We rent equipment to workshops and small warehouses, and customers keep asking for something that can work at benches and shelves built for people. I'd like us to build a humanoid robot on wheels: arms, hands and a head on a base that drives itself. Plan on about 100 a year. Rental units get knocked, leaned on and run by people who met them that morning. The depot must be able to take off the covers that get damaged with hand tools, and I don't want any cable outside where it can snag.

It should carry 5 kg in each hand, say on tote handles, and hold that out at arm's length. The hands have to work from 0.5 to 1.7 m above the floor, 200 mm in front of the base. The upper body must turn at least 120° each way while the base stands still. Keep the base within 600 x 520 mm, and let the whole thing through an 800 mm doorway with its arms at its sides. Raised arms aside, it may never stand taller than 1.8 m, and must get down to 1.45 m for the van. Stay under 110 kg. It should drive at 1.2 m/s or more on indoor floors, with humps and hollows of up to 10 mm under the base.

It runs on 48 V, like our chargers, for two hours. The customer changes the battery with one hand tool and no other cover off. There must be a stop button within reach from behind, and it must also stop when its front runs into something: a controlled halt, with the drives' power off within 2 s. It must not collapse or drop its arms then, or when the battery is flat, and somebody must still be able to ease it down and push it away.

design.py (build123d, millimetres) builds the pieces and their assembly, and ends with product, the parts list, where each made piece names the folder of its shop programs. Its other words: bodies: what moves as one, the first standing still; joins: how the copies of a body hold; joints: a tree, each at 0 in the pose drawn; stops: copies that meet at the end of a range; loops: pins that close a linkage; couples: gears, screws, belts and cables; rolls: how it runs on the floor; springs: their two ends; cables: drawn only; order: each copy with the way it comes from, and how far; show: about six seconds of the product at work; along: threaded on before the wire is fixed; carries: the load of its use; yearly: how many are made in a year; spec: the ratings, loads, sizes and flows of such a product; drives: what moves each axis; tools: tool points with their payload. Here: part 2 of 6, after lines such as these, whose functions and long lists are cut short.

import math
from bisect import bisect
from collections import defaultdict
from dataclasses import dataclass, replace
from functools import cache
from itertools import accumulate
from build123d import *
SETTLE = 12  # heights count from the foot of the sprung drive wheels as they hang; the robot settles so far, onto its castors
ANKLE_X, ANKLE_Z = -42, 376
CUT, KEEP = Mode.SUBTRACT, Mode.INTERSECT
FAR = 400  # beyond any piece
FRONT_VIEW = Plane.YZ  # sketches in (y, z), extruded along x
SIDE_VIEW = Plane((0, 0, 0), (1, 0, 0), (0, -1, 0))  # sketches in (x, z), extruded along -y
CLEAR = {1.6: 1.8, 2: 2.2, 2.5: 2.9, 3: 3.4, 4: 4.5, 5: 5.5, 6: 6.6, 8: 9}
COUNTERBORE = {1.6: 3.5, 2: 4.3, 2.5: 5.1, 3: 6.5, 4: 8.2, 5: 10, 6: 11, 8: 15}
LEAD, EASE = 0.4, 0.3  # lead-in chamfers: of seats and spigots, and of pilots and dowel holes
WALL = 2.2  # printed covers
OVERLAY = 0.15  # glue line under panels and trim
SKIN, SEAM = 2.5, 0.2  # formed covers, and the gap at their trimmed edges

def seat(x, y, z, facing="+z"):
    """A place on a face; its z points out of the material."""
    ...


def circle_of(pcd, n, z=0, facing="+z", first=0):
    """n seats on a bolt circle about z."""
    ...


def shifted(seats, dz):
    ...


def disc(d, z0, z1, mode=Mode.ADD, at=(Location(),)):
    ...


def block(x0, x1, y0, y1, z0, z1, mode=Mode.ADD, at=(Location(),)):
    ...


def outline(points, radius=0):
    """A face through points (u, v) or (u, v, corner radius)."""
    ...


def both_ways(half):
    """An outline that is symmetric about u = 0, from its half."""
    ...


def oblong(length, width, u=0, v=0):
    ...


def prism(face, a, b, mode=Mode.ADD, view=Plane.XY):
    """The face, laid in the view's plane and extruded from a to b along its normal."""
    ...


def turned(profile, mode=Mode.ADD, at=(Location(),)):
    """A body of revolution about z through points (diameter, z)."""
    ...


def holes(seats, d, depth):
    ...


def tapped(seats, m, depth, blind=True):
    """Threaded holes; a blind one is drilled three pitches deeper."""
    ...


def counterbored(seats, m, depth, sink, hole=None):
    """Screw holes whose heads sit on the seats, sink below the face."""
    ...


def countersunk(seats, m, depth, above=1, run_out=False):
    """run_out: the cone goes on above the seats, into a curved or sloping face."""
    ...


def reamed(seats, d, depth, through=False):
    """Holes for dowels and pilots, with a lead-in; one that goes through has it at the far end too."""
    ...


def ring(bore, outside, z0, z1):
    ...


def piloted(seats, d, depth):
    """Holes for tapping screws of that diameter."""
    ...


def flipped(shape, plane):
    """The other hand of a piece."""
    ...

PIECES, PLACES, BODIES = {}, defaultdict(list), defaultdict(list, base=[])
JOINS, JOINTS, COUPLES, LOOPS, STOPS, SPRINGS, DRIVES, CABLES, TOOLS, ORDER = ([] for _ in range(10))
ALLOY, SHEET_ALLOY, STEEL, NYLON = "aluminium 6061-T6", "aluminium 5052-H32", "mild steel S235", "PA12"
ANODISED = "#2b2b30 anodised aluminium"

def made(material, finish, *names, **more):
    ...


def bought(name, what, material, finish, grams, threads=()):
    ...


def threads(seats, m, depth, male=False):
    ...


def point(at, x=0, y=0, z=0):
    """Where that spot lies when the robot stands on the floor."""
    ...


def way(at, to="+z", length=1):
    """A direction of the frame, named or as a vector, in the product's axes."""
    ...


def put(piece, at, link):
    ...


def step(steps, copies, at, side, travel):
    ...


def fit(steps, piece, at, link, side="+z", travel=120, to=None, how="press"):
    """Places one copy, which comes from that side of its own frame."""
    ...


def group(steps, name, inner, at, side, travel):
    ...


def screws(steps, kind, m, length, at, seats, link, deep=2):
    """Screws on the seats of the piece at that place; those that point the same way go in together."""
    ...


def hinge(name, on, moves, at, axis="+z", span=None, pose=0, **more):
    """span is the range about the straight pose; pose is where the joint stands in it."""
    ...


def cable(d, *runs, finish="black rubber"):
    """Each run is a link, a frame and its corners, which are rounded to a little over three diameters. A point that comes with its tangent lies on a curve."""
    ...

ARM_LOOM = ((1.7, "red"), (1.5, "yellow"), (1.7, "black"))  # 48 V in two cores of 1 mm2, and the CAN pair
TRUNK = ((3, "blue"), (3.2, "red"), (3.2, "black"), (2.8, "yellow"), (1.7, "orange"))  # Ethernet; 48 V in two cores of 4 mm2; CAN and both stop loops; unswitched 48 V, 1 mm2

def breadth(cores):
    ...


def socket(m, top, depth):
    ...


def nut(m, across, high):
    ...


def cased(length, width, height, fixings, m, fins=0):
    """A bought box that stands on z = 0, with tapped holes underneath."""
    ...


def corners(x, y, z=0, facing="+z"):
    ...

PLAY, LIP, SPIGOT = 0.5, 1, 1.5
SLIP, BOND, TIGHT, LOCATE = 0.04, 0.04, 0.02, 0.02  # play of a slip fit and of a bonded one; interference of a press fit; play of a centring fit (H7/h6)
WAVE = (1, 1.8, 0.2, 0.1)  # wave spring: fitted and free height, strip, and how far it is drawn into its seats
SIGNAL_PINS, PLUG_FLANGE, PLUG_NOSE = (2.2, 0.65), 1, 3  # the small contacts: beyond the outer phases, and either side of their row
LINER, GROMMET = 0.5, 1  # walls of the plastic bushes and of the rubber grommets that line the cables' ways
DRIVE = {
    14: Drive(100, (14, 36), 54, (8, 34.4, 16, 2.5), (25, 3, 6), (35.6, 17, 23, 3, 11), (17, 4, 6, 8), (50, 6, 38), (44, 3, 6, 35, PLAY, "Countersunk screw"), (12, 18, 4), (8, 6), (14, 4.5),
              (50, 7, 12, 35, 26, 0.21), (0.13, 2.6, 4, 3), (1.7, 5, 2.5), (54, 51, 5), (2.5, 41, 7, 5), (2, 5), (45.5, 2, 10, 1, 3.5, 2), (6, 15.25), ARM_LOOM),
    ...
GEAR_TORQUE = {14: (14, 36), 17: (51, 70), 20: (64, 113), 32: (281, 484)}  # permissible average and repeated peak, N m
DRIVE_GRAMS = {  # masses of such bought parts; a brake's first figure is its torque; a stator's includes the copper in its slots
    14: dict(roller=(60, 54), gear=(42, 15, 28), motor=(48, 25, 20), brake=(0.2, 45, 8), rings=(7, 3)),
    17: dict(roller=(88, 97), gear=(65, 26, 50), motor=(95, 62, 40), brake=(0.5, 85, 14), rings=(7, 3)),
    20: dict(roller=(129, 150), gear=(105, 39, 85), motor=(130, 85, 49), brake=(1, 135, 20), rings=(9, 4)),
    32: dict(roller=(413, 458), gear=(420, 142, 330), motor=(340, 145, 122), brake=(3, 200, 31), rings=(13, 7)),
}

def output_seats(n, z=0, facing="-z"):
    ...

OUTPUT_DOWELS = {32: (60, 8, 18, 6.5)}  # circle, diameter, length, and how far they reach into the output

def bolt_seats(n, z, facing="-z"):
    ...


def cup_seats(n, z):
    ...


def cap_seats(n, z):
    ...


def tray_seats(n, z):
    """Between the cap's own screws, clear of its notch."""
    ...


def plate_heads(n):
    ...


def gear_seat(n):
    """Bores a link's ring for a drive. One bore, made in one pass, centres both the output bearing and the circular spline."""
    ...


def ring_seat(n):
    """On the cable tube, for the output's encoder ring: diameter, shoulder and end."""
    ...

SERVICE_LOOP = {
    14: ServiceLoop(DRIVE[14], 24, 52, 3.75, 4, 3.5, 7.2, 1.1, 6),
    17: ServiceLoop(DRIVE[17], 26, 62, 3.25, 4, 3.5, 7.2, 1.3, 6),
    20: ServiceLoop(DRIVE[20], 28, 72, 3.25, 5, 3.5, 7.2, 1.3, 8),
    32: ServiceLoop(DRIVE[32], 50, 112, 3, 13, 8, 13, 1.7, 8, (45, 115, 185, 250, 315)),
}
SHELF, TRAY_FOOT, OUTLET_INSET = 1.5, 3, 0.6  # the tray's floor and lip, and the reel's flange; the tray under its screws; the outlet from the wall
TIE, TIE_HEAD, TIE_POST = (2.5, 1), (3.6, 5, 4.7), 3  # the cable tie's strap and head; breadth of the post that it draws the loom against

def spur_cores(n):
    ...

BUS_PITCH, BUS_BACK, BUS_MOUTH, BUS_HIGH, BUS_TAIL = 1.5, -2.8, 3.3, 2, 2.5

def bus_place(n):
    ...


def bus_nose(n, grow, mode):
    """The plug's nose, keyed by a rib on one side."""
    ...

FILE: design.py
@cache
def make_bus_socket(n):
    half = BUS_PITCH * (DRIVE[n].bus[0] + 2.5) / 2
    with BuildPart() as socket_body:
        block(-half, half, BUS_BACK, BUS_MOUTH, 0, BUS_HIGH)
        bus_nose(n, 0, CUT)
    return socket_body.part


@cache
def make_bus_plug(n):
    half = BUS_PITCH * (DRIVE[n].bus[0] + 2) / 2
    with BuildPart() as plug:
        block(-half, half, BUS_MOUTH, BUS_MOUTH + BUS_TAIL, 0.2, BUS_HIGH)
        bus_nose(n, TIGHT, Mode.ADD)
    return plug.part


# The seven leads of motor and brake end in one plug, which is laid in the brake's notch with a little float. The board's socket takes it as the board goes on.
def phase_pins(n):
    return [(k * DRIVE[n].leads[2], 0) for k in (-1, 0, 1)]


def signal_pins(n):
    """The thermistor's pair, then the brake's."""
    return [(s * (DRIVE[n].leads[2] + SIGNAL_PINS[0]), t * SIGNAL_PINS[1]) for t in (-1, 1) for s in (-1, 1)]


def pin_hole(n):
    return DRIVE[n].leads[2] - 1.5


def plug_place(n):
    return Pos(0, DRIVE[n].plug_y, DRIVE[n].z_brake)


def plug_nose(n, grow):
    """Keyed by one cut corner."""
    x, y = (half - 0.5 + grow for half in DRIVE[n].plug)
    return outline([(-x, -y), (x, -y), (x, y - 0.8), (x - 0.8, y), (-x, y)])


@cache
def make_motor_plug(n):
    d = DRIVE[n]
    x, y = d.plug
    inside, outside = d.lining / 2 + 1.1, round(math.sqrt(d.plate[1] ** 2 / 4 - (x - 1.1) ** 2) - 0.1, 1)
    with BuildPart() as plug:
        block(-x, x, -y, y, 0, PLUG_FLANGE)
        prism(plug_nose(n, TIGHT), PLUG_FLANGE, PLUG_FLANGE + PLUG_NOSE)
        chamfer(plug.faces().sort_by(Axis.Z)[-1].edges(), EASE)
        for s in (-1, 1):  # lugs between the brake's notch and the end plate's bore
            block(s * (x - 1.6), s * (x - 1.1), inside - d.plug_y, outside - d.plug_y, -2, 0)
    return plug.part


@cache
def make_motor_socket(n):
    d = DRIVE[n]
    x, y = d.plug
    with BuildPart() as socket_body:
        block(-x, x, -y, y, PLUG_FLANGE + 0.2, d.plate[3])
        prism(plug_nose(n, 0), 0, PLUG_FLANGE + PLUG_NOSE + 0.2, CUT)
    return socket_body.part


for n, d in DRIVE.items():
    g = DRIVE_GRAMS[n]
    motor = f"frameless torque motor {d.motor[0]} x {d.motor[1]}, bore {d.motor[4]}, {d.motor[5]} N m, 48 V, {d.winding[0]} N m/A, {d.winding[1]} ohm, with thermistor"
    bought(f"Stator {n}", motor, "laminated silicon steel", "steel", g["motor"][0])
    bought(f"Windings {n}", motor, "copper, potted", "copper", g["motor"][1])
    bought(f"Rotor {n}", motor, "steel ring with neodymium magnets", "nickel", g["motor"][2])
    made("steel C45", "blackened steel", f"Rotor shaft {n}")
    made("stainless steel 304", "stainless steel", f"Cable tube {n}")
    made(ALLOY, ANODISED, f"Motor housing {n}", f"End plate {n}", f"End cap {n}")
    made("FR4", "green", f"Driver board {n}")
    bought(f"Bus socket {n}", f"Molex Pico-Lock 504050 header, {d.bus[0]} ways, for 48 V and CAN", "plastic", "black plastic", 0.3)
    bought(f"Bus plug {n}", f"Molex Pico-Lock 504051 plug, {d.bus[0]} ways, keyed, on a tap of the loom for 48 V and CAN", "plastic", "black plastic", 0.3)
    contacts = f"3 contacts of {d.winding[2]} A peak at a pitch of {d.leads[2]} and 4 for signals, keyed, stack height {d.plate[3]}"
    bought(f"Motor socket {n}", f"blind-mate board socket, {contacts}", "plastic", "black plastic", 0.5)
    bought(f"Motor plug {n}", f"blind-mate crimp plug, {contacts}", "plastic", "black plastic", 0.5)
    bought(f"Wave spring {n}", f"wave spring for a ball bearing of {d.ball[1]}, free height {WAVE[1]}, {d.ball[1] + 2} N at {WAVE[0]}", "spring steel", "blackened steel", round(d.ball[1] ** 2 / 2500, 1))
    PIECES[f"Wave spring {n}"]["flexible"] = True
    roller = f"sealed crossed roller bearing {d.tube[0]} x {d.od} x {d.roller[0]}, rollers {d.roller[3]} on a circle of {d.roller[1]}, bolted, for reducer size {n}" + ", with two dowel holes" * (n in OUTPUT_DOWELS)
    gear = "strain wave reducer, high-torque cup component set {}, {} to 1, {} N m average, {} N m peak, hollow plug with a D bore".format(n, d.ratio, *GEAR_TORQUE[n])
    ball = "sealed thin section ball bearing {} x {} x {}".format(*d.ball)
    bought(f"Output bearing outer {n}", roller, "bearing steel", "blackened steel", g["roller"][0])
    bought(f"Output bearing inner {n}", roller, "bearing steel", "blackened steel", g["roller"][1],
           threads(output_seats(n), d.output[1], d.roller[0]) + threads(cup_seats(n, d.roller[0]), d.cup_screws[1], d.roller[0] - LIP))
    bought(f"Circular spline {n}", gear, "cast iron", "grey steel", g["gear"][0])
    bought(f"Flexspline {n}", gear, "alloy steel", "bright steel", g["gear"][1])
    bought(f"Wave generator {n}", gear, "bearing steel", "bright steel", g["gear"][2])
    bought(f"Grease seal {n}", f"V-ring seal {d.tube[0]} x {d.seal[0]} x {d.seal[1]}, NBR", "rubber", "black rubber", round(d.seal[0] ** 2 / 500, 1))
    for part, share in (("inner", 0.3), ("outer", 0.7)):
        bought(f"Ball bearing {part} {n}", ball, "bearing steel", "bright steel", round(share * 0.0042 * (d.ball[1] ** 2 - d.ball[0] ** 2) * d.ball[2], 1))
    brake = f"slim spring-applied brake {g['brake'][0]} N m, 24 V, bore {d.ball[0]}, {d.plate[1]} x {d.plate[2]}"
    bought(f"Brake {n}", brake, "steel", "zinc steel", g["brake"][1])
    bought(f"Brake disc {n}", brake, "steel", "dark grey steel", g["brake"][2])
    bought(f"Motor encoder ring {n}", f"magnetic encoder ring {d.ball[0] + 13} with hub, bore {d.ball[0] - 1}, absolute", "steel", "black", g["rings"][0])
    bought(f"Output encoder ring {n}", f"magnetic encoder ring {d.ball[0] + 5} with hub, bore {ring_seat(n)[0]:g}, absolute", "steel", "black", g["rings"][1])
    bought(f"Lead bush {n}", f"nylon bush {d.leads[1] - 2 * LINER:g} x {d.leads[1]} x {d.plate[0]}", "nylon", "white plastic", 0.03)
    bought(f"Loom grommet {n}", f"slit edge grommet for a notch of {d.notch:g}", "rubber", "black rubber", 0.2)
    made(NYLON, "white plastic", f"Loom tray {n}", f"Loom reel {n}")
TIES = {ARM_LOOM: "Loom tie", TRUNK: "Trunk tie"}
for name in TIES.values():
    bought(name, f"self-locking nylon band for cable, {TIE[0]} wide, 80 N, drawn tight and cut off", "nylon", "black plastic", 0.2)
    PIECES[name]["flexible"] = True


def ball_bearing(steps, n, at, side, outer_link, inner_link):
    rings = [put(f"Ball bearing outer {n}", at, outer_link), put(f"Ball bearing inner {n}", at, inner_link)]
    step(steps, rings, at, side, 70)
    return rings


def idler_bearing(steps, n, at, cheek, link, case, cap):
    """It is pressed into its cheek and slides onto the stub of the end cap; retaining compound, of the grade that comes apart, keeps that ring from creeping."""
    outer, inner = ball_bearing(steps, n, at * Pos(0, 0, DRIVE[n].span), "-z", link, case)
    JOINS.extend([[outer, cheek, "press"], [inner, cap, "glue"]])


def fanned(d, link, at, *points, finish):
    """A lead that runs along z at each of its points, and bends over between them."""
    CABLES.append({"d": d, "finish": finish, "through": [[link, point(at, *p), way(at)] for p in points]})


def wire_drive(n, at, case, looped):
    d = DRIVE[n]
    lead, reach, foot = d.leads[0], d.leads[0] / math.sqrt(3), d.z_plate - PLAY
    for turn, colour, (pin, _) in zip((150, 270, 30), ("black", "red", "yellow"), phase_pins(n)):
        x, y = reach * math.cos(math.radians(turn)), d.lead_r + reach * math.sin(math.radians(turn))
        fanned(lead, case, at, (x, y, foot), (x, y, d.z_floor), (pin, d.plug_y, d.z_brake), finish=f"{colour} plastic")
    for pin, row in signal_pins(n)[:2]:  # thermistor
        x, y = math.copysign(0.8 * lead, pin), d.lead_r - 0.45 * lead
        fanned(0.6, case, at, (x, y, foot), (x, y, d.z_floor), (pin, d.plug_y + row, d.z_brake), finish="white plastic")
    for pin, row in signal_pins(n)[2:]:  # the brake's coil, whose leads leave the sides of its notch
        x, y = math.copysign(d.plug[0] - 1, pin), d.plug_y + row
        fanned(0.6, case, at, (x, y, d.z_floor + 1), (pin, y, d.z_brake - 2.5), (pin, y, d.z_brake), finish="blue plastic")
    z, tail, poles = d.z_cap + BUS_HIGH / 2, BUS_MOUTH + BUS_TAIL - d.bus[1], d.bus[0] // 2 - 1
    feed, first = (spur_cores(n), SERVICE_LOOP[n].spur_end + 1) if looped else (d.loom, 2 * d.core)
    for k, colour in enumerate(["black"] * poles + ["yellow"] * 2 + ["red"] * poles):  # the tap: a wire of 0.25 mm2 from each contact to its splice on the loom, or on its spur
        x = BUS_PITCH * (k - poles - 0.5)
        cable(1.1, (case, at, (x, tail, z), (x + BUS_PITCH * poles + first, -breadth(feed) / 2, z)), finish=f"{colour} plastic")

def fit_drive(steps, name, n, at, turned_at, case, output, speed, looped=False):
    """Builds a drive into the ring of its link. at and turned_at: its frame on the case's link and on the output's. The loom leaves through the end cap into a service loop, or else at the side. Gives the end cap."""
    d, rotor = DRIVE[n], name + " rotor"
    front, rear, spindle, closure, card = [], [], [], [], []
    inner = put(f"Output bearing inner {n}", turned_at, output)
    step(front, [put(f"Output bearing outer {n}", at, case), inner], at, "+z", 20)
    cup = fit(front, f"Flexspline {n}", turned_at, output, travel=20)
    screws(front, "Cap screw", d.cup_screws[1], d.cup_screws[3], turned_at, cup_seats(n, d.roller[0] + d.cup[3]), output)
    tube = fit(front, f"Cable tube {n}", turned_at, output, travel=60, to=inner)
    fit(front, f"Grease seal {n}", turned_at, output, travel=d.length, to=tube)
    group(steps, name + " output", front, at, "-z", d.length)

    housing = fit(rear, f"Motor housing {n}", at, case)
    stator = put(f"Stator {n}", at, case)
    step(rear, [stator, put(f"Windings {n}", at, case)], at, "+z", 70)
    JOINS.append([stator, housing, "glue"])
    shaft = fit(spindle, f"Rotor shaft {n}", at, rotor)
    magnets = fit(spindle, f"Rotor {n}", at, rotor, travel=50, to=shaft, how="glue")
    (fixed, front_race), (_, rear_race) = (ball_bearing(spindle, n, at * Pos(0, 0, z), side, case, rotor) for z, side in zip(d.z_balls, ("-z", "+z")))
    JOINS.extend([[front_race, shaft, "press"], [rear_race, shaft, "press"], [fixed, housing, "glue"]])  # the front bearing locates the rotor; the rear one floats
    group(rear, name + " spindle", spindle, at, "+z", 90)
    fit(rear, f"Wave spring {n}", at * Pos(0, 0, d.z_balls[1] + d.ball[2]), case, travel=45)
    plate = fit(closure, f"End plate {n}", at, case)
    fit(closure, f"Lead bush {n}", at * Pos(0, d.lead_r, d.z_floor), case, travel=25, to=plate, how="glue")
    group(rear, name + " end plate", closure, at, "+z", 50)
    screws(rear, "Countersunk screw", *d.plate_screws, at, plate_heads(n), case)
    brake, lining = put(f"Brake {n}", at, case), put(f"Brake disc {n}", at, rotor)
    step(rear, [brake, lining], at, "+z", 40)
    JOINS.extend([[brake, plate, "glue"], [lining, shaft, "glue"]])
    fit(rear, f"Motor encoder ring {n}", at, rotor, travel=25, to=shaft, how="glue")
    plug = fit(rear, f"Wave generator {n}", at, rotor, "-z", 25, shaft, "glue")
    fit(rear, f"Circular spline {n}", at, case, "-z", 25)
    group(steps, name + " motor", rear, at, "+z", d.length + (25 if "twist" in name else 0))
    screws(steps, d.bolts[5], d.bolts[1], d.bolts[3], at, bolt_seats(n, d.bolts[4]), case)
    fit(steps, f"Output encoder ring {n}", turned_at, output, travel=60, to=tube, how="glue")
    leads = fit(steps, f"Motor plug {n}", at * plug_place(n), case, travel=25)
    board = fit(card, f"Driver board {n}", at * Pos(0, 0, d.z_board), case)
    JOINS.append([fit(card, f"Motor socket {n}", at * plug_place(n), case, "-z", 10, board, "solder"), leads, "press"])
    socket_body = fit(card, f"Bus socket {n}", at * bus_place(n), case, travel=10, to=board, how="solder")
    fit(card, f"Bus plug {n}", at * bus_place(n), case, "+y", 4, socket_body)
    group(steps, name + " board", card, at, "+z", 60)
    if not looped:
        fit(steps, f"Loom grommet {n}", at, case, travel=10, to=housing, how="glue")
    cap = fit(steps, f"End cap {n}", at, case, travel=60)
    screws(steps, "Countersunk screw", d.cap[1], d.cap[2], at, cap_seats(n, d.length), case)
    if looped:  # the reel goes in with the ribbon wound on it; its adhesive is of the grade that comes apart
        tray = fit(steps, f"Loom tray {n}", at, case, travel=60)
        screws(steps, "Cap screw", d.cap[1], SERVICE_LOOP[n].screw, at, tray_seats(n, d.length + TRAY_FOOT), case, 45)
        fit(steps, f"Loom reel {n}", at * SERVICE_LOOP[n].clock, output, travel=70, to=tube, how="glue")
        tie = put(TIES[d.loom], at * SERVICE_LOOP[n].outlet, case)
        steps.append({"put": [tie], "in_place": "tied"})
        JOINS.append([tie, tray, "tie"])
    hinge(rotor, case, rotor, at)
    COUPLES.append({"follows": rotor, "drive": name, "ratio": -d.ratio, "between": [plug, cup], "unit": True})
    DRIVES.append({"joint": name, "by": [stator, magnets], "rated": d.torque[0], "peak": d.torque[1], "speed": speed, "brake": True})
    wire_drive(n, at, case, looped)
    return cap


def barrel(frame, n, rear, foot):
    """The frame of a drive that lies across a link: its rear toward one side, its x toward the foot of its ring."""
    z, x = (Vector(way(Location(), side)) for side in (rear, foot))
    return frame * Plane(-z * DRIVE[n].span / 2, x, z).location


# ---------------------------------------------------------------- forks and ring links, in the frame of their drive
BRIDGE_WAY, GROOVE_LINE, SLOT_LINE = 4, 2.2, -3.7  # depth of a bridge's groove, and of the loom in it; the loom's height in a cheek's slot


@dataclass(frozen=True)
class Fork:
    """Two cheeks on a bridge, which lies toward -x of the drive. Two dowels locate each cheek and take its torque; two screws hold it on."""
    size: int
    thick: float
    radius: float
    reach: tuple  # the bridge's near and far face
    sides: tuple  # the cheek's edges there
    screws: tuple  # thread, length, distance from the middle
    dowels: tuple  # diameter, length, distance from the middle
    output: tuple  # kind and length of the screws in the output
    cover: tuple = ()  # thread and length of the cover's screws, and their circle
    stagger: float = 0  # of the screws toward the drive, and of the dowels away from it
    groove: float = 0  # depth of the loom's way in the drive cheek, if it is no slot
    lean: float = 0  # of the fork, against the axis of the drive that hangs under it
    set_back: float = 0  # of that axis

    def foot_seats(self, z, facing):
        return [seat(self.stagger - sum(self.reach) / 2, sum(self.sides) / 2 + s * self.screws[2], z, facing) for s in (-1, 1)]

    def dowel_seats(self, z, facing):
        return [seat(-self.stagger - sum(self.reach) / 2, sum(self.sides) / 2 + s * self.dowels[2], z, facing) for s in (-1, 1)]

    @property
    def dowel_depth(self):
        return self.dowels[1] - self.thick + PLAY

    @property
    def loom_turn(self):
        """Where the loom leaves the cheek's slot for the bridge's groove."""
        return Vector(-self.reach[0] - GROOVE_LINE, sum(self.sides) / 2)

    @property
    def clock(self):
        """The output is turned so that the cable way points there, between its screws."""
        return Rot(0, 0, math.degrees(math.atan(self.loom_turn.Y / self.loom_turn.X)))

    def head_seats(self):
        return [self.clock * s for s in output_seats(self.size, -self.thick)]

    def cover_seats(self, z, facing):
        return [self.clock * Rot(0, 0, a) * seat(self.cover[2] / 2, 0, z, facing) for a in (60, -60)] if self.cover else []


def cheek_blank(f, z0):
    (near, far), (y0, y1) = f.reach, f.sides
    edge = []
    for y, turn in ((y0, 1), (y1, -1)):  # tangents from the bridge's near corners to the round end
        a = math.atan2(y, -near) + turn * math.acos(min(f.radius / math.hypot(near, y), 1))
        edge.append((f.radius * math.cos(a), f.radius * math.sin(a)))
    with BuildSketch() as plan:
        with BuildLine():
            Polyline(edge[0], (-near, y0), (2 - far, y0), (-far, y0 + 2), (-far, y1 - 2), (2 - far, y1), (-near, y1), edge[1])
            ThreePointArc(edge[1], (f.radius, 0), edge[0])
        make_face()
    prism(plan.sketch.face(), z0, z0 + f.thick)


def drive_cheek(f):
    d = DRIVE[f.size]
    with BuildPart() as cheek:
        cheek_blank(f, -f.thick)
        reamed([seat(0, 0, 0)], d.pilot_bore, f.thick)
        end = FAR if f.groove else f.loom_turn.length + 3
        prism(f.clock * oblong(end, d.slot, -end / 2), -(f.groove or f.thick), 0, CUT)  # cable way
        reamed(f.dowel_seats(0, "+z"), f.dowels[0] + LOCATE, f.thick)
        if f.output[0] == "Countersunk screw":
            countersunk(f.head_seats(), d.output[1], f.thick)
        else:
            holes(f.head_seats(), CLEAR[d.output[1]], f.thick)
        countersunk(f.foot_seats(-f.thick, "-z"), f.screws[0], f.thick)
        if f.cover:
            tapped(f.cover_seats(-f.thick, "-z"), f.cover[0], f.thick, False)
    return cheek.part


def idler_seat(n, thick):
    d = DRIVE[n]
    turned([(0, d.span), (d.ball[1] + 0.6, d.span), (d.ball_seat, d.span + 0.3), (d.ball_seat, d.span + d.ball[2]), (d.ball[1] - 2, d.span + d.ball[2]), (d.ball[1] - 2, d.span + thick), (0, d.span + thick)], CUT)


def idler_cheek(f):
    top = DRIVE[f.size].span + f.thick
    with BuildPart() as cheek:
        cheek_blank(f, top - f.thick)
        idler_seat(f.size, f.thick)
        reamed(f.dowel_seats(top - f.thick, "-z"), f.dowels[0] + LOCATE, f.thick)
        countersunk(f.foot_seats(top, "+z"), f.screws[0], f.thick)
        if f.cover:
            tapped(f.cover_seats(top, "+z"), f.cover[0], f.thick, False)
    return cheek.part


def bridge_ends(f, at=Location()):
    for z, facing in ((0, "-z"), (DRIVE[f.size].span, "+z")):
        tapped([at * s for s in f.foot_seats(z, facing)], f.screws[0], f.screws[1] - f.thick + 1.5)
        reamed([at * s for s in f.dowel_seats(z, facing)], f.dowels[0] - TIGHT, f.dowel_depth + 1.5)


def press_dowels(steps, f, at, link, piece):
    (d, length, _), name = f.dowels, "Dowel pin {}x{}".format(*f.dowels)
    PIECES[name] = {"bought": f"ISO2338 {d}x{length}"}
    for z, facing in ((0, "-z"), (DRIVE[f.size].span, "+z")):
        pins = [put(name, at * s, link) for s in shifted(f.dowel_seats(z, facing), -f.dowel_depth)]
        step(steps, pins, at, facing, length)
        JOINS.extend([pin, piece, "press"] for pin in pins)


def fit_bridge(steps, piece, f, at, link, travel=15):
    aside = []
    copy = fit(aside, piece, at * Rot(0, 0, f.lean), link)
    press_dowels(aside, f, at, link, copy)
    group(steps, copy.lower() + " with dowels", aside, at * Rot(0, 0, f.lean), "+x", travel)
    return copy


def fit_drive_cheek(steps, name, f, at, link):
    d = DRIVE[f.size]
    fit(steps, f"{name} drive cheek", at, link, "-z", 20)
    screws(steps, f.output[0], d.output[1], f.output[1], at, f.head_seats(), link)


def fit_idler(steps, piece, n, at, link, case, cap):
    aside = []
    cheek = fit(aside, piece, at, link)
    idler_bearing(aside, n, at, cheek, link, case, cap)
    group(steps, cheek.lower() + " with bearing", aside, at, "+z", 25)


def close_fork(steps, name, f, at, link, case, cap):
    """With the bridge in place against the drive cheek: its screws, then the idler cheek."""
    screws(steps, "Countersunk screw", *f.screws[:2], at, f.foot_seats(-f.thick, "-z"), link)
    fit_idler(steps, f"{name} idler cheek", f.size, at, link, case, cap)
    screws(steps, "Countersunk screw", *f.screws[:2], at, f.foot_seats(DRIVE[f.size].span + f.thick, "+z"), link)


def fork_frame(f, link, rear):
    return barrel(link, f.size, rear, "+z") * Rot(0, 0, -f.lean)


def twist_frame(f):
    """The output face of the drive that hangs under a fork's bridge; its z points away from the fork."""
    return Rot(0, 0, f.lean) * Plane((-f.reach[1], sum(f.sides) / 2 + f.set_back, DRIVE[f.size].span / 2), (0, 0, 1), (-1, 0, 0)).location


def twist_seats(f, n, grip):
    """Those of the output's holes whose heads the bridge is wide enough for."""
    room = (f.sides[1] - f.sides[0] - COUNTERBORE[DRIVE[n].output[1]]) / 2
    return [twist_frame(f) * s for s in output_seats(n, -grip) if abs(s.position.Y) < room]


def bridge(f, n, grip, through=False):
    """Joins the cheeks, and stands on an output of size n. A thin one is bored through."""
    (near, far), d, under = f.reach, DRIVE[n], [twist_frame(f)]
    with BuildPart() as part:
        block(-far, -near, *f.sides, 0, DRIVE[f.size].span)
        reamed(under, d.pilot_bore, far - near if through else SPIGOT + PLAY)
        disc(d.tube[0], near - far, 0, CUT, under)
        prism(oblong(FAR, d.slot, -FAR / 2), near - far, near - far + BRIDGE_WAY, CUT, Plane(under[0]))  # cable way
        counterbored(twist_seats(f, n, grip), d.output[1], grip, far - near)
        bridge_ends(f)
    return part.part


def ring_blank(n):
    disc(DRIVE[n].od, *DRIVE[n].z_ring)


FOOT = 8  # of the links that stand on the output of a drive of their own size
CORNER = 5.2  # inside corners, for a 10 mm end mill


def neck_plan(n, neck):
    """A ring with its neck, blended into each other."""
    r = DRIVE[n].od / 2
    with BuildSketch() as plan:
        Circle(r)
        add(outline(neck))
        fillet([v for v in plan.vertices() if abs(math.hypot(v.X, v.Y) - r) < 0.01 and v.X > 0 and abs(v.Y) > 0.01], CORNER)
    return plan.sketch.face()


def flare(end, half, mid=0):
    """The corners of a neck that runs into a flange at end."""
    wide = half + CORNER + 0.1
    return [(end, mid - half, CORNER), (end, mid - wide), (end + 1, mid - wide), (end + 1, mid + wide), (end, mid + wide), (end, mid + half, CORNER)]


def foot_frame(n, reach):
    """The output face of the drive that carries a footed link; its z points into that drive."""
    return Plane((reach, 0, DRIVE[n].span / 2), (0, 1, 0), (1, 0, 0)).location * Rot(0, 0, 30 if DRIVE[n].output[2] == 6 else 0)


def foot_seats(n, reach):
    """All but the two of its holes that lie behind the ring."""
    return sorted((foot_frame(n, reach) * s for s in output_seats(n, -FOOT)), key=lambda s: s.position.Z)[2:]


def ring_cover_seats(n, out=0):
    d = DRIVE[n]
    return [seat(0, s * (d.od / 2 + out), sum(d.z_ring) / 2, f) for s, f in ((1, "+y"), (-1, "-y"))]


NECK_TAPER, NECK_BACK, NECK_ROOT = (44, 58, 20), 6, 1.5  # a footed link's neck narrows from, to, with that radius; its back, from the foot's axis; the radius where it steps down onto the ring


def footed_link(n, reach, across, tiers):
    """The neck is a web with a rib on it, which together fill the round cover. tiers: of each, its width at the ring and at the foot, and how far it reaches from the foot's axis."""
    d, foot, (start, end, blend) = DRIVE[n], [foot_frame(n, reach)], NECK_TAPER
    mid, riser = d.span / 2, d.od / 2 + NECK_ROOT
    with BuildPart() as link:
        for root, tip, depth in tiers:
            side = [(0, root / 2), (start, root / 2, blend), (end, tip / 2, blend)]
            prism(neck_plan(n, [*((x, -y, *r) for x, y, *r in side), *flare(reach - FOOT, tip / 2), *side[::-1]]), mid - depth, mid - NECK_BACK)
        block(reach - FOOT, FAR, -FAR, FAR, 0, FAR, CUT)
        prism(outline([(-FAR, d.z_ring[1]), (riser, d.z_ring[1], NECK_ROOT), (riser, FAR), (-FAR, FAR)]), -FAR, FAR, CUT, SIDE_VIEW)
        ring_blank(n)
        disc(across, -FOOT, 0, at=foot)
        reamed(foot, d.pilot_bore, SPIGOT + PLAY)
        prism(oblong(d.loom_way + 6, 11, 0, mid), reach - FOOT, reach, CUT, FRONT_VIEW)  # cable way
        holes(foot_seats(n, reach), CLEAR[d.output[1]], FOOT)
        gear_seat(n)
        tapped(ring_cover_seats(n), 3, 5)
    return link.part


def loom_hump(d, wall, z0, z1, mode=Mode.ADD, at=(Location(),)):
    """A cover's hump over the loom where it leaves a drive; without a wall, the room inside."""
    block(0, d.loom_r + d.core / 2 + 0.3 + wall, -d.loom_way / 2 - wall, d.loom_way / 2 + wall, z0, z1, mode, at)


def barrel_cover(n, reach, neck, short, side, blend=0):
    """Half of the dark sleeve over a drive and the neck of its footed link, which ends short of the foot."""
    d, foot = DRIVE[n], [foot_frame(n, reach)]
    with BuildPart() as cover:
        disc(d.od + 2 * WALL + 0.2, 1.2, d.length - 0.5)
        disc(neck, -reach, -short, at=foot)
        if blend:
            fillet([e for e in cover.edges() if e.geom_type not in (GeomType.LINE, GeomType.CIRCLE)], blend)
            chamfer(cover.edges().filter_by(GeomType.CIRCLE).filter_by(lambda e: e.radius > d.od / 2), 1.2)
        if d.loom_r > d.od / 2:
            loom_hump(d, WALL, d.span / 2, d.length - 0.5)
            loom_hump(d, 0, d.span / 2, d.length - 0.5 - WALL, CUT)
        disc(d.od + 0.2, 0, d.span, CUT)
        disc(neck - 2 * WALL, -reach, 0, CUT, foot)
        countersunk(ring_cover_seats(n, WALL + 0.1), 3, WALL + 1)
        block(-FAR, FAR, 0.1 * side, FAR * side, -FAR, FAR, KEEP)
    return cover.part


def fit_barrel_covers(steps, name, n, at, link):
    for half, side in (("A", "+y"), ("B", "-y")):
        fit(steps, f"{name} {half}", at, link, side, 70)
    screws(steps, "Countersunk screw", 3, 6, at, ring_cover_seats(n, WALL + 0.1), link)


# ---------------------------------------------------------------- chassis
FLOOR_Z, TOP_Z, PLATE = 85, 225, 8  # undersides of the floor and top plates
SKIRT_Z, SLOT_Z = 50, TOP_Z + PLATE
BODY_X, BODY_Y, SIDE_WALL = 203, 192, 3
WALL_SCREWS = [(x, z + PLATE / 2) for z in (FLOOR_Z, TOP_Z) for x in (-185, -128, 128, 185)]
WHEEL_D, WHEEL_W, TRACK = 165, 45, 322
AXLE_Z = SETTLE + WHEEL_D / 2
CASTOR_X, CASTOR_Y, CASTOR_D, CASTOR_TRAIL, CASTOR_HOLES = (-175, 182), 130, 50, 18, 24
# Each drive wheel slides upright on two shafts, so that driving and braking leave its load as it is; 12 each way follows a ramp of 1 in 7.
GUIDE_X, GUIDE_Y, GUIDE_D, WHEEL_TRAVEL = 55, 116, 12, 12
CARRIER_T, STEM = 28, 24  # the wheel carrier's thickness, and half the width of its stem
BUSHING_D, BUSHING_L, BUSHING_Z = 21, 57, FLOOR_Z + PLATE + WHEEL_TRAVEL  # LM12LUU
BUSHING_SEAT, HUB_PILOT = BUSHING_D + 0.03, 16
WASHER_T, SPRING_D, SPRING_WIRE, SPRING_COILS, SPRING_FREE = 2.5, 19, 1.8, 15, 97  # two springs and its own weight press a wheel down with 145 N
SPRING_Z = BUSHING_Z + BUSHING_L + WASHER_T
# A spring-applied clamp on each carrier grips a third shaft whenever the robot stands or its power is off. The drive wheels are then rigid feet, the widest it has, and their springs cannot push it over.
LOCK, LOCK_SHAFT = (64, 34, 53), (15, 17)  # the clamp's size; its shaft, from the middle and from the carrier
LOCK_SEATS = corners(26, 14, 0, "-z")
POST_X, POST_Y, POST_D, POST_BORE = 159, 130, 14, 7
DECK_Z, DECK_T, DECK_HALF = 280, 10, 185
LIDAR_X = 8
HUB_SEATS = circle_of(34, 4, 0, first=45)
UNITS = {  # name: place on the floor plate, size, thread, fins, what is bought, grams
    "Battery socket": ((80, 45), (26, 60, 42), 4, 0, "floating blind-mate socket for the battery, touch-proof, 2 x 75 A and 6 signal contacts", 90),
    "Wheel driver": ((-152, -10), (84, 140, 34), 4, 9, "chassis controller with two-channel servo drive 48 V 2 x 15 A, CAN, Ethernet, USB, inertial sensor, and four 24 V brake outputs and lamp outputs", 520),
    "Power converter": ((-22, 0), (80, 100, 40), 4, 7, "DC converter 48 V to 24 V 10 A and 12 V 15 A, with brake chopper", 650),
    "Contactor": ((55, -35), (60, 60, 62), 4, 0, "contactor unit 48 V 100 A with precharge, two-channel stop relay with an instant and a delayed output, safety edge input and fused outputs: two of 30 A switched, 10 A and 5 A unswitched", 420),
    "Release unit": ((-150, 82), (92, 40, 66), 4, 0, "backup module 24 V 6 A with its own cells (12 Wh), charger, two diode outputs, CAN and switch inputs", 420)}
# The battery is a drawer: it slides in from the rear on two rails, onto its socket, and its hatch is the drawer's front.
BATTERY_X, BATTERY_HALF, BATTERY_Z, BATTERY_FLANGE = (93, 217), 110, (96, 218), (5, 4)
BATTERY_NOSE = (10, 36, 16, 116)  # the socket's plug: length, width, height, and how high its middle lies
HATCH_Y, RAIL_Y, RAIL_TOP = 80, 120, 104
BATTERY_SEATS = [seat(BATTERY_X[1], s * HATCH_Y, z, "+x") for s in (-1, 1) for z in (150, 200)]
RAIL_PLACES = [Pos(150, 0, 0) * Rot(0, 0, turn) for turn in (0, 180)]
RAIL_SEATS = [seat(x, RAIL_Y, RAIL_TOP) for x in (-42, 42)]


def unit_seats(name, z=0):
    (length, width, _), m = UNITS[name][1:3]
    return corners(length / 2 - 2 * m, width / 2 - 2 * m, z, "-z")


def unit_place(name):
    return Pos(*UNITS[name][0], FLOOR_Z + PLATE)


def floor_unit(name):
    return cased(*UNITS[name][1], unit_seats(name), UNITS[name][2], UNITS[name][3])


def battery_nose(x, y, z, play, mode):
    length, width, height, middle = BATTERY_NOSE
    prism(oblong(width + 2 * play, height + 2 * play, y, middle - z), x, x + length + play, mode, FRONT_VIEW)


def make_battery():
    (front, rear), (low, high), (out, thick) = BATTERY_X, BATTERY_Z, BATTERY_FLANGE
    with BuildPart() as battery:
        prism(outline([(front, -BATTERY_HALF), (rear, -BATTERY_HALF), (rear, BATTERY_HALF), (front, BATTERY_HALF)], 4), low, high)
        prism(Rot(0, 0, -90) * outline(both_ways([(BATTERY_HALF - 4, front), (BATTERY_HALF + out, front + 12), (BATTERY_HALF + out, rear)])), low, low + thick)
        battery_nose(front, UNITS["Battery socket"][0][1], 0, 0.3, CUT)
        tapped(BATTERY_SEATS, 4, 10)
    return battery.part


def make_battery_socket():
    with BuildPart() as socket_body:
        add(floor_unit("Battery socket"))
        battery_nose(UNITS["Battery socket"][1][0] / 2, 0, FLOOR_Z + PLATE, 0, Mode.ADD)
    return socket_body.part


def make_battery_rail():
    (out, thick), foot, low, side = BATTERY_FLANGE, FLOOR_Z + PLATE, BATTERY_Z[0], BATTERY_HALF + 0.4
    with BuildPart() as rail:
        prism(outline([(side - 6, foot), (RAIL_Y + 5, foot), (RAIL_Y + 5, RAIL_TOP), (side, RAIL_TOP), (side, low + thick + 0.4), (side + out, low + thick + 0.4), (side + out, low), (side - 6, low)]), -55, 55, view=FRONT_VIEW)
        holes(RAIL_SEATS, CLEAR[4], RAIL_TOP - foot)
    return rail.part


def make_wheel_driver():
    return floor_unit("Wheel driver")


def make_power_converter():
    return floor_unit("Power converter")


def make_contactor():
    return floor_unit("Contactor")


def make_release_unit():
    return floor_unit("Release unit")


def castor_places():
    return [Pos(x, s * CASTOR_Y, FLOOR_Z) * Rot(0, 0, turn) for x, turn in zip(CASTOR_X, (0, 180)) for s in (-1, 1)]


def edge_seats(z):
    return [seat(x, s * BODY_Y, h, f) for x, h in WALL_SCREWS if z < h < z + PLATE for s, f in ((-1, "-y"), (1, "+y"))]


PANEL_LUG_X, PANEL_LUG_Y = 212, (14, 45)
LIDAR_SEATS = circle_of(52, 4, 0, "-z", 45)
HOOD_SEATS = [seat(x, 0, 0, "-z") for x in (130, 190)]
NOSE = 219  # of the floor plate
MOTOR_LEAD_Y = 40
GUARD_ROOM, GUARD_SEATS = 10, [seat(x, s * y, FLOOR_Z, "-z") for x, y in ((18, 66), (-97, 20)) for s in (-1, 1)]  # of the guard over those leads: its depth, and its screws
HATCH_SEATS = [seat(NOSE, s * HATCH_Y, FLOOR_Z + PLATE / 2, "+x") for s in (-1, 1)]


def guide_seats(z, facing="+z"):
    """Of the four guide shafts, and of the two that the clamps grip."""
    x, out = LOCK_SHAFT
    return corners(GUIDE_X, GUIDE_Y, z, facing) + [seat(s * x, s * (GUIDE_Y - CARRIER_T / 2 - out), z, facing) for s in (-1, 1)]


def make_floor_plate():
    inner, outer = GUIDE_Y - CARRIER_T / 2 - 6, GUIDE_Y + CARRIER_T / 2 + 3
    with BuildPart() as plate:
        side = [(NOSE, 100), (211, 168), (BODY_X, 176), (BODY_X, BODY_Y), (100, BODY_Y), (100, outer, 5), (STEM + 8, outer), (STEM + 8, inner, 5)]
        half = [(y, x, *r) for x, y, *r in side + [(-x, *p) for x, *p in side[::-1]]]
        prism(outline([(x, y, *r) for y, x, *r in both_ways(half)]), FLOOR_Z, FLOOR_Z + PLATE)
        tapped([at * s for at in castor_places() for s in corners(CASTOR_HOLES, CASTOR_HOLES, 0, "-z")], 6, PLATE, False)
        for name, (_, _, m, *_) in UNITS.items():
            holes([unit_place(name) * s for s in unit_seats(name, -PLATE)], CLEAR[m], PLATE)
        holes(guide_seats(FLOOR_Z, "-z"), CLEAR[6], PLATE)
        tapped([s for y in PANEL_LUG_Y for s in corners(PANEL_LUG_X, y, FLOOR_Z, "-z")], 4, PLATE, False)
        tapped([at * s for at in RAIL_PLACES for s in shifted(RAIL_SEATS, FLOOR_Z + PLATE - RAIL_TOP)], 4, PLATE, False)
        tapped(edge_seats(FLOOR_Z) + HATCH_SEATS, 4, 9)
        tapped(GUARD_SEATS, 4, PLATE, False)
        for s in (-1, 1):  # ways of the hub motors' cables
            prism(oblong(36, 12, -86, s * MOTOR_LEAD_Y), FLOOR_Z, FLOOR_Z + PLATE, CUT)
            prism(Pos(0, s * inner) * Rot(0, 0, 90) * oblong(60, 16), FLOOR_Z, FLOOR_Z + PLATE, CUT)
    return plate.part


def make_lead_guard():
    """A tray under the floor plate, over the hub motors' cables. It is open toward the wheel carriers, and ends clear of them."""
    def plan(t):
        return Rot(0, 0, -90) * outline(both_ways([(50 - t, t - 107), (50 - t, t - 24), (94 + t, t - 24), (94 + t, 24 - t)]))

    with BuildPart() as guard:
        prism(plan(0), FLOOR_Z - GUARD_ROOM - WALL, FLOOR_Z)
        prism(plan(WALL), FLOOR_Z - GUARD_ROOM, FLOOR_Z, CUT)
        disc(10, 0, GUARD_ROOM + 1, at=GUARD_SEATS)
        holes(shifted(GUARD_SEATS, GUARD_ROOM + WALL), CLEAR[4], GUARD_ROOM + WALL)
    return guard.part


TOP_NOTCH = [(-178, 158), (-BODY_X, 172)]  # its front edge leaves room for the cameras


def make_top_plate():
    with BuildPart() as plate:
        rear = [(243, 0), (239, 70), (224, 165), (BODY_X, 183), (BODY_X, BODY_Y)]
        half = [(y, x) for x, y in [*TOP_NOTCH, (-BODY_X, BODY_Y), *rear[::-1]]]
        prism(outline([(x, y) for y, x in both_ways(half)]), TOP_Z, SLOT_Z)
        holes(corners(POST_X, POST_Y, SLOT_Z), 12.2, PLATE)
        holes([Pos(LIDAR_X, 0, TOP_Z) * s for s in LIDAR_SEATS] + [Pos(0, 0, TOP_Z) * s for s in HOOD_SEATS], CLEAR[3], PLATE)
        holes([seat(LIDAR_X, 0, SLOT_Z), seat(150, 0, SLOT_Z)], 16, PLATE)
        holes(guide_seats(SLOT_Z), CLEAR[6], PLATE)
        tapped(edge_seats(TOP_Z), 4, 9)
    return plate.part


SKIRT_HOOK, HOOK_W, HOOK_T, HOOK_LIP = (110, 173), 12, 6, 5  # a skirt hangs on two hooks: from the middle, and how high
PANEL_EARS, EAR_SIZE = (198, (110, 208)), (14, 12)  # the front and rear panels' ears inside the side walls: from the middle, how high; their own height and depth
SKIRT_LOW, HEAD_WAY = (80, 70, 6.5), 7  # and is locked by two screws: from the middle, how high, and under its face


def ear_holes():
    return [seat(s * PANEL_EARS[0], z, SIDE_WALL) for s in (-1, 1) for z in PANEL_EARS[1]]


def make_side_wall():
    """Lies flat, its y up."""
    with BuildPart() as wall:
        prism(outline([(-BODY_X, SKIRT_Z, 12), (BODY_X, SKIRT_Z, 12), (BODY_X, SLOT_Z), (-BODY_X, SLOT_Z)]), 0, SIDE_WALL)
        holes([seat(x, z, SIDE_WALL) for x, z in WALL_SCREWS], CLEAR[4], SIDE_WALL)
        holes(ear_holes(), CLEAR[3], SIDE_WALL)
        block(-HOOK_W / 2 - 0.5, HOOK_W / 2 + 0.5, 0, HOOK_T + HOOK_LIP + 1.5, 0, SIDE_WALL, CUT, [Pos(s * SKIRT_HOOK[0], SKIRT_HOOK[1], 0) for s in (-1, 1)])
        tapped([seat(s * SKIRT_LOW[0], SKIRT_LOW[1], SIDE_WALL) for s in (-1, 1)], 3, SIDE_WALL, False)
    return wall.part


GUIDE_L = TOP_Z - FLOOR_Z - PLATE
GUIDE_ENDS = [seat(0, 0, 0, "-z"), seat(0, 0, GUIDE_L)]


def make_guide_shaft():
    with BuildPart() as shaft:
        turned([(0, 0), (GUIDE_D - 1, 0), (GUIDE_D, 0.5), (GUIDE_D, GUIDE_L - 0.5), (GUIDE_D - 1, GUIDE_L), (0, GUIDE_L)])
        tapped(GUIDE_ENDS, 6, 14)
    return shaft.part


def make_linear_bushing():
    return ring(GUIDE_D + 0.04, BUSHING_D, 0, BUSHING_L)


def make_spring_washer():
    return ring(13, 24, 0, WASHER_T)


def bushing_seats():
    return [seat(s * GUIDE_X, BUSHING_Z + BUSHING_L, CARRIER_T / 2, "+y") for s in (-1, 1)]


LOCK_Z = AXLE_Z + 44  # over the hub motor's screws


def make_suspension_lock():
    """Its z points away from the carrier, and its y up."""
    (length, deep, high), (x, out) = LOCK, LOCK_SHAFT
    with BuildPart() as lock:
        add(cased(length, high, deep, LOCK_SEATS, 6))
        holes([seat(x, high / 2, out, "+y")], GUIDE_D + 0.2, high)
    return lock.part


def make_wheel_carrier():
    """Lies flat, its y up; the same piece serves both sides. Its cross bar stops on the floor plate, and its horn on the top plate."""
    top, end = BUSHING_Z + BUSHING_L, GUIDE_X + 15
    with BuildPart() as carrier:
        prism(outline(both_ways([(STEM, AXLE_Z - STEM, 18), (STEM, BUSHING_Z, 7), (end, BUSHING_Z, 2), (end, top, 2), (10, top, 12), (10, TOP_Z - WHEEL_TRAVEL, 3)])), 0, CARRIER_T)
        holes([seat(0, AXLE_Z, CARRIER_T)], HUB_PILOT + LOCATE, CARRIER_T)
        holes([Pos(0, AXLE_Z, CARRIER_T) * s for s in HUB_SEATS], CLEAR[6], CARRIER_T)
        holes([Pos(0, LOCK_Z, 0) * s for s in LOCK_SEATS], CLEAR[6], CARRIER_T)
        reamed(bushing_seats(), BUSHING_SEAT, BUSHING_L)
    return carrier.part


def make_wheel_spring():
    return ring(SPRING_D - 2 * SPRING_WIRE, SPRING_D, 0, TOP_Z - SPRING_Z)


HUB_Y = GUIDE_Y + CARRIER_T / 2
HUB_FACE = TRACK / 2 - HUB_Y  # from the carrier to the middle of the tyre


def make_hub_motor_stator():
    with BuildPart() as stator:
        turned([(8, -6), (HUB_PILOT, -6), (HUB_PILOT, 0), (46, 0), (46, HUB_FACE - 14), (118, HUB_FACE - 14), (118, HUB_FACE + 14), (0, HUB_FACE + 14), (0, 10), (8, 10)])
        tapped([Rot(180, 0, 0) * s for s in HUB_SEATS], 6, 14, False)
    return stator.part


def make_hub_motor_wheel():
    a, b = HUB_FACE - WHEEL_W / 2, HUB_FACE + WHEEL_W / 2
    with BuildPart() as wheel:
        turned([(46.1, a + 3), (112, a + 3), (120, a), (WHEEL_D - 14, a), (WHEEL_D - 4, a + 4), (WHEEL_D, a + 12), (WHEEL_D, b - 12), (WHEEL_D - 4, b - 4), (WHEEL_D - 14, b),
                (120, b), (116, b - 3), (92, b - 3), (86, b), (0, b), (0, HUB_FACE + 14.3), (119, HUB_FACE + 14.3), (119, HUB_FACE - 14.3), (46.1, HUB_FACE - 14.3)])
        turned([(8, 0), (8, -3), (6.5, -3), (6.5, -0.5), (3, -0.5), (3, -2.5), (0, -2.5), (0, 0)], CUT, circle_of(104, 6, b - 3, first=30))  # screws of its side cover
    return wheel.part


CASTOR_AXLE = (CASTOR_TRAIL, 0, SETTLE + CASTOR_D / 2 - FLOOR_Z)

def make_castor_plate():
    with BuildPart() as plate:
        prism(outline([(-30, -30), (30, -30), (30, 30), (-30, 30)], 5), -3, 0)
        turned([(0, -3), (40, -3), (40, -8), (12, -8), (12, -12), (20, -12), (20, -14), (0, -14)])
        holes(corners(CASTOR_HOLES, CASTOR_HOLES), CLEAR[6], 3)
    return plate.part


def make_castor_fork():
    x, _, z = CASTOR_AXLE
    with BuildPart() as fork:
        turned([(12.1, -8.05), (40, -8.05), (40, -11.95), (12.1, -11.95)])
        for y in (-15.5, 13):
            prism(outline([(-12, -11), (12, -11), (x + 9, z - 6.5, 6), (x - 6, z - 6.5, 6)]), y, y + 2.5, view=SIDE_VIEW)
        disc(8, -17, 17, at=[seat(x, 0, z, "+y")])
    return fork.part


def make_castor_wheel():
    with BuildPart() as wheel:
        disc(CASTOR_D, -12, 12)
        fillet(wheel.edges().filter_by(GeomType.CIRCLE), 9)  # a crowned tread
        disc(18, -12.8, 12.8)
        disc(8.1, -12.8, 12.8, CUT)
    return wheel.part


def make_deck_post():
    high, low, top = DECK_Z - SLOT_Z, -PLATE - 8, DECK_Z - SLOT_Z + DECK_T + 8
    with BuildPart() as post:  # hollow for the trunk cables; a relief at each shoulder
        turned([(POST_BORE, low), (10, low), (12, low + 1), (12, -3), (9.6, -3), (9.6, 0), (POST_D, 0), (POST_D, high), (9.6, high), (9.6, high + 3), (12, high + 3), (12, top - 1), (10, top), (POST_BORE, top)])
    return post.part


def make_post_nut():
    return nut(12, 18, 6)


def make_lidar():
    with BuildPart() as lidar:
        turned([(0, 0), (76, 0), (76, 6), (64, 7), (64, 12), (70, 13), (70, 26), (66, 28), (0, 28)])
        tapped(LIDAR_SEATS, 3, 6, False)
    return lidar.part


def make_connector_hood():
    with BuildPart() as hood:
        prism(outline([(52, 0), (205, 0), (205, 27, 4), (120, 27, 30), (52, 6)]), -36, 36, view=SIDE_VIEW)
        prism(outline([(60, 0), (205 - WALL, 0), (205 - WALL, 27 - WALL), (122, 27 - WALL, 28), (60, 5)]), WALL - 36, 36 - WALL, CUT, SIDE_VIEW)
        disc(9, -26, 0, at=HOOD_SEATS)
        piloted(HOOD_SEATS, 2.9, 11)
    return hood.part


STAND_SCREWS = [(x, (sum(DRIVE[32].z_ring) - DRIVE[32].span) / 2) for x in (-40, 0, 40)] + [(x, 28) for x in (-40, 40)]
SHROUD_FEET = corners(42, 84)


def make_deck_plate():
    with BuildPart() as plate:
        prism(outline([(-DECK_HALF, -165), (DECK_HALF, -165), (DECK_HALF, 165), (-DECK_HALF, 165)], 20), DECK_Z, DECK_Z + DECK_T)
        holes(corners(POST_X, POST_Y, DECK_Z + DECK_T), 12.2, DECK_T)
        holes([seat(ANKLE_X + x, y, DECK_Z + DECK_T) for x, y in STAND_SCREWS], CLEAR[8], DECK_T)
        tapped([Pos(ANKLE_X, 0, DECK_Z + DECK_T) * s for s in SHROUD_FEET], 4, DECK_T, False)
    return plate.part


# ---------------------------------------------------------------- covers of the base
DECK_RIM, DECK_TOP, DECK_SKIN, DECK_LEAN = 278, 331, 2.6, 4
SKIRT_Y, SKIRT_RIM, SKIRT_HALF, SKIRT_CREASE = 232, BODY_Y + SIDE_WALL, 229, 115
INSERT_L, INSERT_W = 300, 28


def deck_shape(t, low=DECK_RIM - 10):
    """The deck cover's outside, set in by t."""
    with BuildPart() as deck:
        with BuildSketch(Plane.XY.offset(low)):
            grown = (DECK_RIM - low) * math.tan(math.radians(DECK_LEAN)) - t
            with Locations((-1.5, 0)):
                RectangleRounded(431 + 2 * grown, 448 + 2 * grown, 40 + grown)
        extrude(amount=DECK_TOP - t - low, taper=DECK_LEAN)
        fillet(deck.faces().sort_by(Axis.Z)[-1].edges(), 26 - t)
        prism(outline(both_ways([(226 - t, low), (226 - t, DECK_TOP - t + 0.5, 46 - t)])), -FAR, FAR, KEEP, FRONT_VIEW)  # the sides fall away more softly
        scoop = [Plane.YZ.offset(x) * outline([(-w, DECK_TOP - t - deep), (w, DECK_TOP - t - deep), (w + 45, DECK_TOP - t - deep + 30), (-w - 45, DECK_TOP - t - deep + 30)])
                 for x, w, deep in ((0.4 * t - 220, 83 + t / 4, 22.5), (0.4 * t - 210, 80 + t / 4, 12.5), (-160, 64 + t / 4, -0.5))]
        loft(scoop, ruled=True, mode=CUT)
    return deck.part


DECK_OPENING = outline([(ANKLE_X - 66, -78), (ANKLE_X + 84, -78), (ANKLE_X + 84, 78), (ANKLE_X - 66, 78)], 10)


@cache
def deck_shell():
    with BuildPart() as cover:
        add(deck_shape(0))
        add(deck_shape(DECK_SKIN), mode=CUT)
        block(-FAR, FAR, -FAR, FAR, 0, DECK_RIM, CUT)
        prism(DECK_OPENING, DECK_Z, DECK_TOP, CUT)
        holes([Pos(ANKLE_X, 0, DECK_TOP) * s for s in SHROUD_FEET], CLEAR[4], DECK_SKIN)
    return cover.part


def deck_half(s):
    """The front (-1) or rear half. The cover is formed in one and sawn apart over the ankle, so that it comes off beside the leg."""
    with BuildPart() as half:
        add(deck_shell())
        block(ANKLE_X + s * SEAM / 2, FAR * s, -FAR, FAR, 0, FAR, KEEP)
    return half.part


def make_front_deck_cover():
    return deck_half(-1)


def make_rear_deck_cover():
    return deck_half(1)


def make_deck_spacer():
    return ring(5, 10, 0, DECK_TOP - DECK_SKIN - DECK_Z - DECK_T)


DECK_BLOCK = (130, 150)


def make_deck_block():  # bears the cover's corner or seam when a hand leans on it
    with BuildPart() as post:
        high = DECK_TOP - DECK_SKIN - DECK_Z - DECK_T - 0.03
        turned([(14, 0), (20, 0), (20, high - 6), (30, high - 1), (30, high), (14, high)])
    return post.part


BROW_AT = Pos(-217 - OVERLAY, 0, DECK_RIM) * Rot(0, DECK_LEAN, 0) * Plane((0, 0, 0), (0, -1, 0), (-1, 0, 0)).location


def make_deck_brow():
    with BuildPart() as brow:
        prism(outline([(-178, 0), (178, 0), (178, 24, 14), (-178, 24, 14)]), 0, 1.5)
    return brow.part


SKIRT_LEAN, SKIRT_TUCK = 3, 17  # of the faces above and below the crease


def skirt_y(z):
    return SKIRT_Y - abs(z - SKIRT_CREASE) * math.tan(math.radians(SKIRT_LEAN if z > SKIRT_CREASE else SKIRT_TUCK))


def skirt_shape(t, top=SLOT_Z + 15):
    """The left skirt's outside, set in by t; it lies in its place."""
    def rim(inset):
        corner = (SKIRT_HALF - inset - 1.07 * t, 57 + 0.45 * inset + t, 30 - inset / 2 - t)
        return outline(both_ways([corner, (corner[0] - 8, top)]))

    with BuildPart() as skirt:
        loft([SIDE_VIEW.offset(y) * rim(0.38 * (y - SKIRT_RIM)) for y in (SKIRT_RIM - 5, SKIRT_Y + 2)], ruled=True)
        prism(outline([(-150, 40), (1.04 * t - skirt_y(40), 40), (t - SKIRT_Y, SKIRT_CREASE, 30 - t), (t - skirt_y(top), top), (-150, top)]), -FAR, FAR, KEEP, FRONT_VIEW)
        front = [f for f in skirt.faces() if f.normal_at().Y < -0.9]
        fillet([e for f in front for e in f.edges() if e.center().Z < top - 1 and sum(e in g.edges() for g in front) == 1], 6 - t)
    return skirt.part


def skirt_face(x, z):
    """A place on the skirt's outside, square to it."""
    return Pos(x, -skirt_y(z), z) * Rot(90 + (-SKIRT_LEAN if z > SKIRT_CREASE else SKIRT_TUCK), 0, 0)


def skirt_seats(row):
    x, z, sunk = row
    return [seat(s * x, sunk - skirt_y(z), z, "-y") for s in (-1, 1)]


def make_side_skirt():
    with BuildPart() as skirt:
        add(skirt_shape(0))
        add(skirt_shape(SKIN), mode=CUT)
        block(-FAR, FAR, -SKIRT_RIM - SEAM, -FAR, 0, SLOT_Z, KEEP)
        disc(HEAD_WAY, -2, 10, CUT, skirt_seats(SKIRT_LOW))
    return skirt.part


def skirt_inside(x, z):
    """Trims a block to the skirt, to which it is bonded."""
    block(-20, 20, -20, 20, -SKIN - 0.03, 20, CUT, [skirt_face(x, z)])


def make_upper_skirt_block():
    """Its hook goes through a window of the side wall and drops behind it."""
    (x, z), inside = SKIRT_HOOK, -BODY_Y + 0.2
    with BuildPart() as hook:
        prism(outline([(-SKIRT_Y, z - 9), (-SKIRT_RIM, z - 9), (-SKIRT_RIM, z), (inside, z), (inside, z - 3), (inside + 1, z - HOOK_LIP), (inside + 4, z - HOOK_LIP), (inside + 4, z + HOOK_T),
                       (-SKIRT_RIM, z + HOOK_T), (-SKIRT_Y, z + 12)]), -x - HOOK_W / 2, HOOK_W / 2 - x, view=FRONT_VIEW)
        skirt_inside(-x, z)
    return hook.part


def make_lower_skirt_block():
    """Stands between side wall and skirt; the screw's head passes the skirt and seats in it."""
    at = skirt_seats(SKIRT_LOW)[:1]
    with BuildPart() as spacer:
        disc(12, at[0].position.Y + SKIRT_RIM, 8, at=at)
        skirt_inside(-SKIRT_LOW[0], SKIRT_LOW[1])
        countersunk(at, 3, 50, 9)
    return spacer.part


def make_skirt_bezel():
    with BuildPart() as bezel:
        loft([Pos(0, 0, z) * oblong(INSERT_L + w, INSERT_W + w) for z, w in ((0, 16), (4, 7))], ruled=True)
        prism(oblong(INSERT_L + 0.4, INSERT_W + 0.4), 0, 4, CUT)
    return bezel.part


def make_skirt_insert():
    with BuildPart() as insert:
        prism(oblong(INSERT_L, INSERT_W), 0, 3)
    return insert.part


PANEL_Y, PARTING, DRAFT = 192, -BODY_X - 1, 0.012  # the fascia's mould parts at its rear edge; its walls slope 0.7 degrees
INSERT_D, INSERT_KNURL, INSERT_T, SHORT_INSERT_T = 4.1, 4.6, 5.7, 3  # the hole for a heat-set insert M3, its size over the knurl, and its two lengths
BUMPER_SLANT = Rot(93, -48, 34)  # so that it fits the printer


@cache
def panel_shape(t):
    """The outside of the front panel, set in by t; the rear one is the same, turned round."""
    def plan(middle, end):
        front, rear = (PANEL_Y - t + DRAFT * (x - PARTING) for x in (end + t, -150))
        with BuildSketch() as face:
            with BuildLine():
                ThreePointArc((end + t, -front), (middle + t, 0), (end + t, front))
                Polyline((end + t, front), (-150, rear), (-150, -rear), (end + t, -front))
            make_face()
            fillet(face.vertices().sort_by(Axis.X)[:2], 24 - t)
        return face.sketch.face()

    with BuildPart() as panel:
        loft([Pos(0, 0, 40) * plan(-264, -236), Pos(0, 0, 240) * plan(-248, -224)], ruled=True)
    return panel.part


def lug_seats(z):
    return [seat(-PANEL_LUG_X, s * y, z, "-z") for y in PANEL_LUG_Y for s in (-1, 1)]


def panel_blank():
    add(panel_shape(0))
    add(panel_shape(SKIN), mode=CUT)
    block(-258.5, 7 - PANEL_LUG_X, -PANEL_LUG_Y[1] - 9, PANEL_LUG_Y[1] + 9, FLOOR_Z - 6, FLOOR_Z)
    add(panel_shape(0), mode=KEEP)
    block(-FAR, -BODY_X - 1, -FAR, FAR, SKIRT_Z, SLOT_Z, KEEP)
    holes(lug_seats(FLOOR_Z - 6), CLEAR[4], 6)
    (x, heights), (high, deep), inside = PANEL_EARS, EAR_SIZE, BODY_Y - 0.1
    for s in (-1, 1):  # ears that the side walls are screwed to
        ear = outline([(-BODY_X - 12, s * (inside - 1.5)), (-BODY_X - 1, s * inside), (4.5 - x, s * inside), (4.5 - x, s * (inside - deep)), (-BODY_X - 1, s * (inside - deep)), (-BODY_X - 12, s * (inside - 4))])
        for z in heights:
            prism(ear, z - high / 2, z + high / 2)
        piloted([seat(-x, s * inside, z, "+y" if s > 0 else "-y") for z in heights], 2.9, deep)


def slanted(part, turn):
    with BuildPart() as laid_out:
        add(turn * part)
    return laid_out.part


def eye(s):
    """The back of a base camera: x along it, y up, z looking forward and outward."""
    return Pos(-204, s * 90, 215) * Rot(0, 0, -s * EYE_TURN) * Plane((0, 0, 0), (0, -1, 0), (-1, 0, 0)).location


CAMERA_L, CAMERA_W, CAMERA_T = 90, 25, 26
CAMERA_SEATS = [seat(x, 0, 0, "-z") for x in (-22.5, 22.5)]
DOCK_SENSORS = [seat(-238, y, 213, "-x") for y in (-17, 17)]
BUMPER_OUT, BUMPER_TRAVEL, BUMPER_Z = 9, 3, (SKIRT_Z, 128)
DIMPLE = Pos(-254.3, 0, 162) * Rot(0, -85.5, 0)
EDGE_LEAD, EDGE_LEAD_D = seat(-250, 70, 105, "+x"), 6.5  # where the safety edge's lead passes the fascia


EYE_TURN, EYE_MOUTH = 14, [(49, 192, 30), (137, 192, 16), (172, 241, 2), (13, 241, 2)]  # the scoop round a camera, seen from the front
BAND_Z, BAND_W = 186, 6
DOCK_BAY = ((-253, [(3, 204), (33, 204), (36, 222), (1.5, 222)]), (-238, [(10, 207), (24, 207), (26, 219), (8, 219)]))  # its mouth and its floor
SHELF_T, TAB_FACE = 2.8, BODY_Y - 0.2  # the fascia's foot, at its screws; the outside of its tabs


def eye_pocket(grow):
    """The left camera's socket, and the scoop that flares from there to the light band. The fascia's top is their roof."""
    x, y, lip = CAMERA_L / 2 + 1 + grow, CAMERA_W / 2 + 1 + grow, CAMERA_T - 3

    def socket(z):
        inner, low = x + z * (math.tan(math.radians(EYE_TURN)) + 2 * DRAFT), y + 2 * DRAFT * z
        return eye(-1) * Pos(0, 0, z) * outline([(-inner, -low, y - 1), (x, -low, y - 1), (x, 26, 2), (-inner, 26, 2)])

    mouth = Pos(-276, 0, 0) * Rot(0, 4.6, 0) * Rot(0, 0, 8) * Plane((0, 0, 0), (0, -1, 0), (-1, 0, 0)).location
    rim = outline([(u + grow * a, v + grow * b, r + grow) for (u, v, r), (a, b) in zip(EYE_MOUTH, ((-0.6, -1.1), (0.6, -1.1), (1.4, 0), (-1.6, 0)))])
    with BuildPart() as pocket:
        loft([socket(-grow), socket(lip - grow / 4), mouth * rim], ruled=True)
        if not grow:
            prism(outline([(-300, 100), (-150, 100), *((u, SLOT_Z - 3.6 - DRAFT * (u - PARTING)) for u in (-150, -300))]), 0, FAR, KEEP, SIDE_VIEW)
    return pocket.part


@cache
def both_eyes(grow):
    pocket = eye_pocket(grow)
    return pocket, flipped(pocket, Plane.XZ)


def light_band(s, grow=0):
    with BuildSketch() as band:
        with BuildLine():
            FilletPolyline((s * 79, BAND_Z), (s * 141, BAND_Z), (s * 160, 215), (s * 171, 226), radius=22)
            offset(amount=(BAND_W + grow) / 2)
        make_face()
    return band.sketch


def panel_half(panel, s):  # the printer takes half a panel
    with BuildPart() as half:
        add(panel)
        block(-FAR, FAR, 0.05 * s, FAR * s, 0, FAR, KEEP)
    return half.part
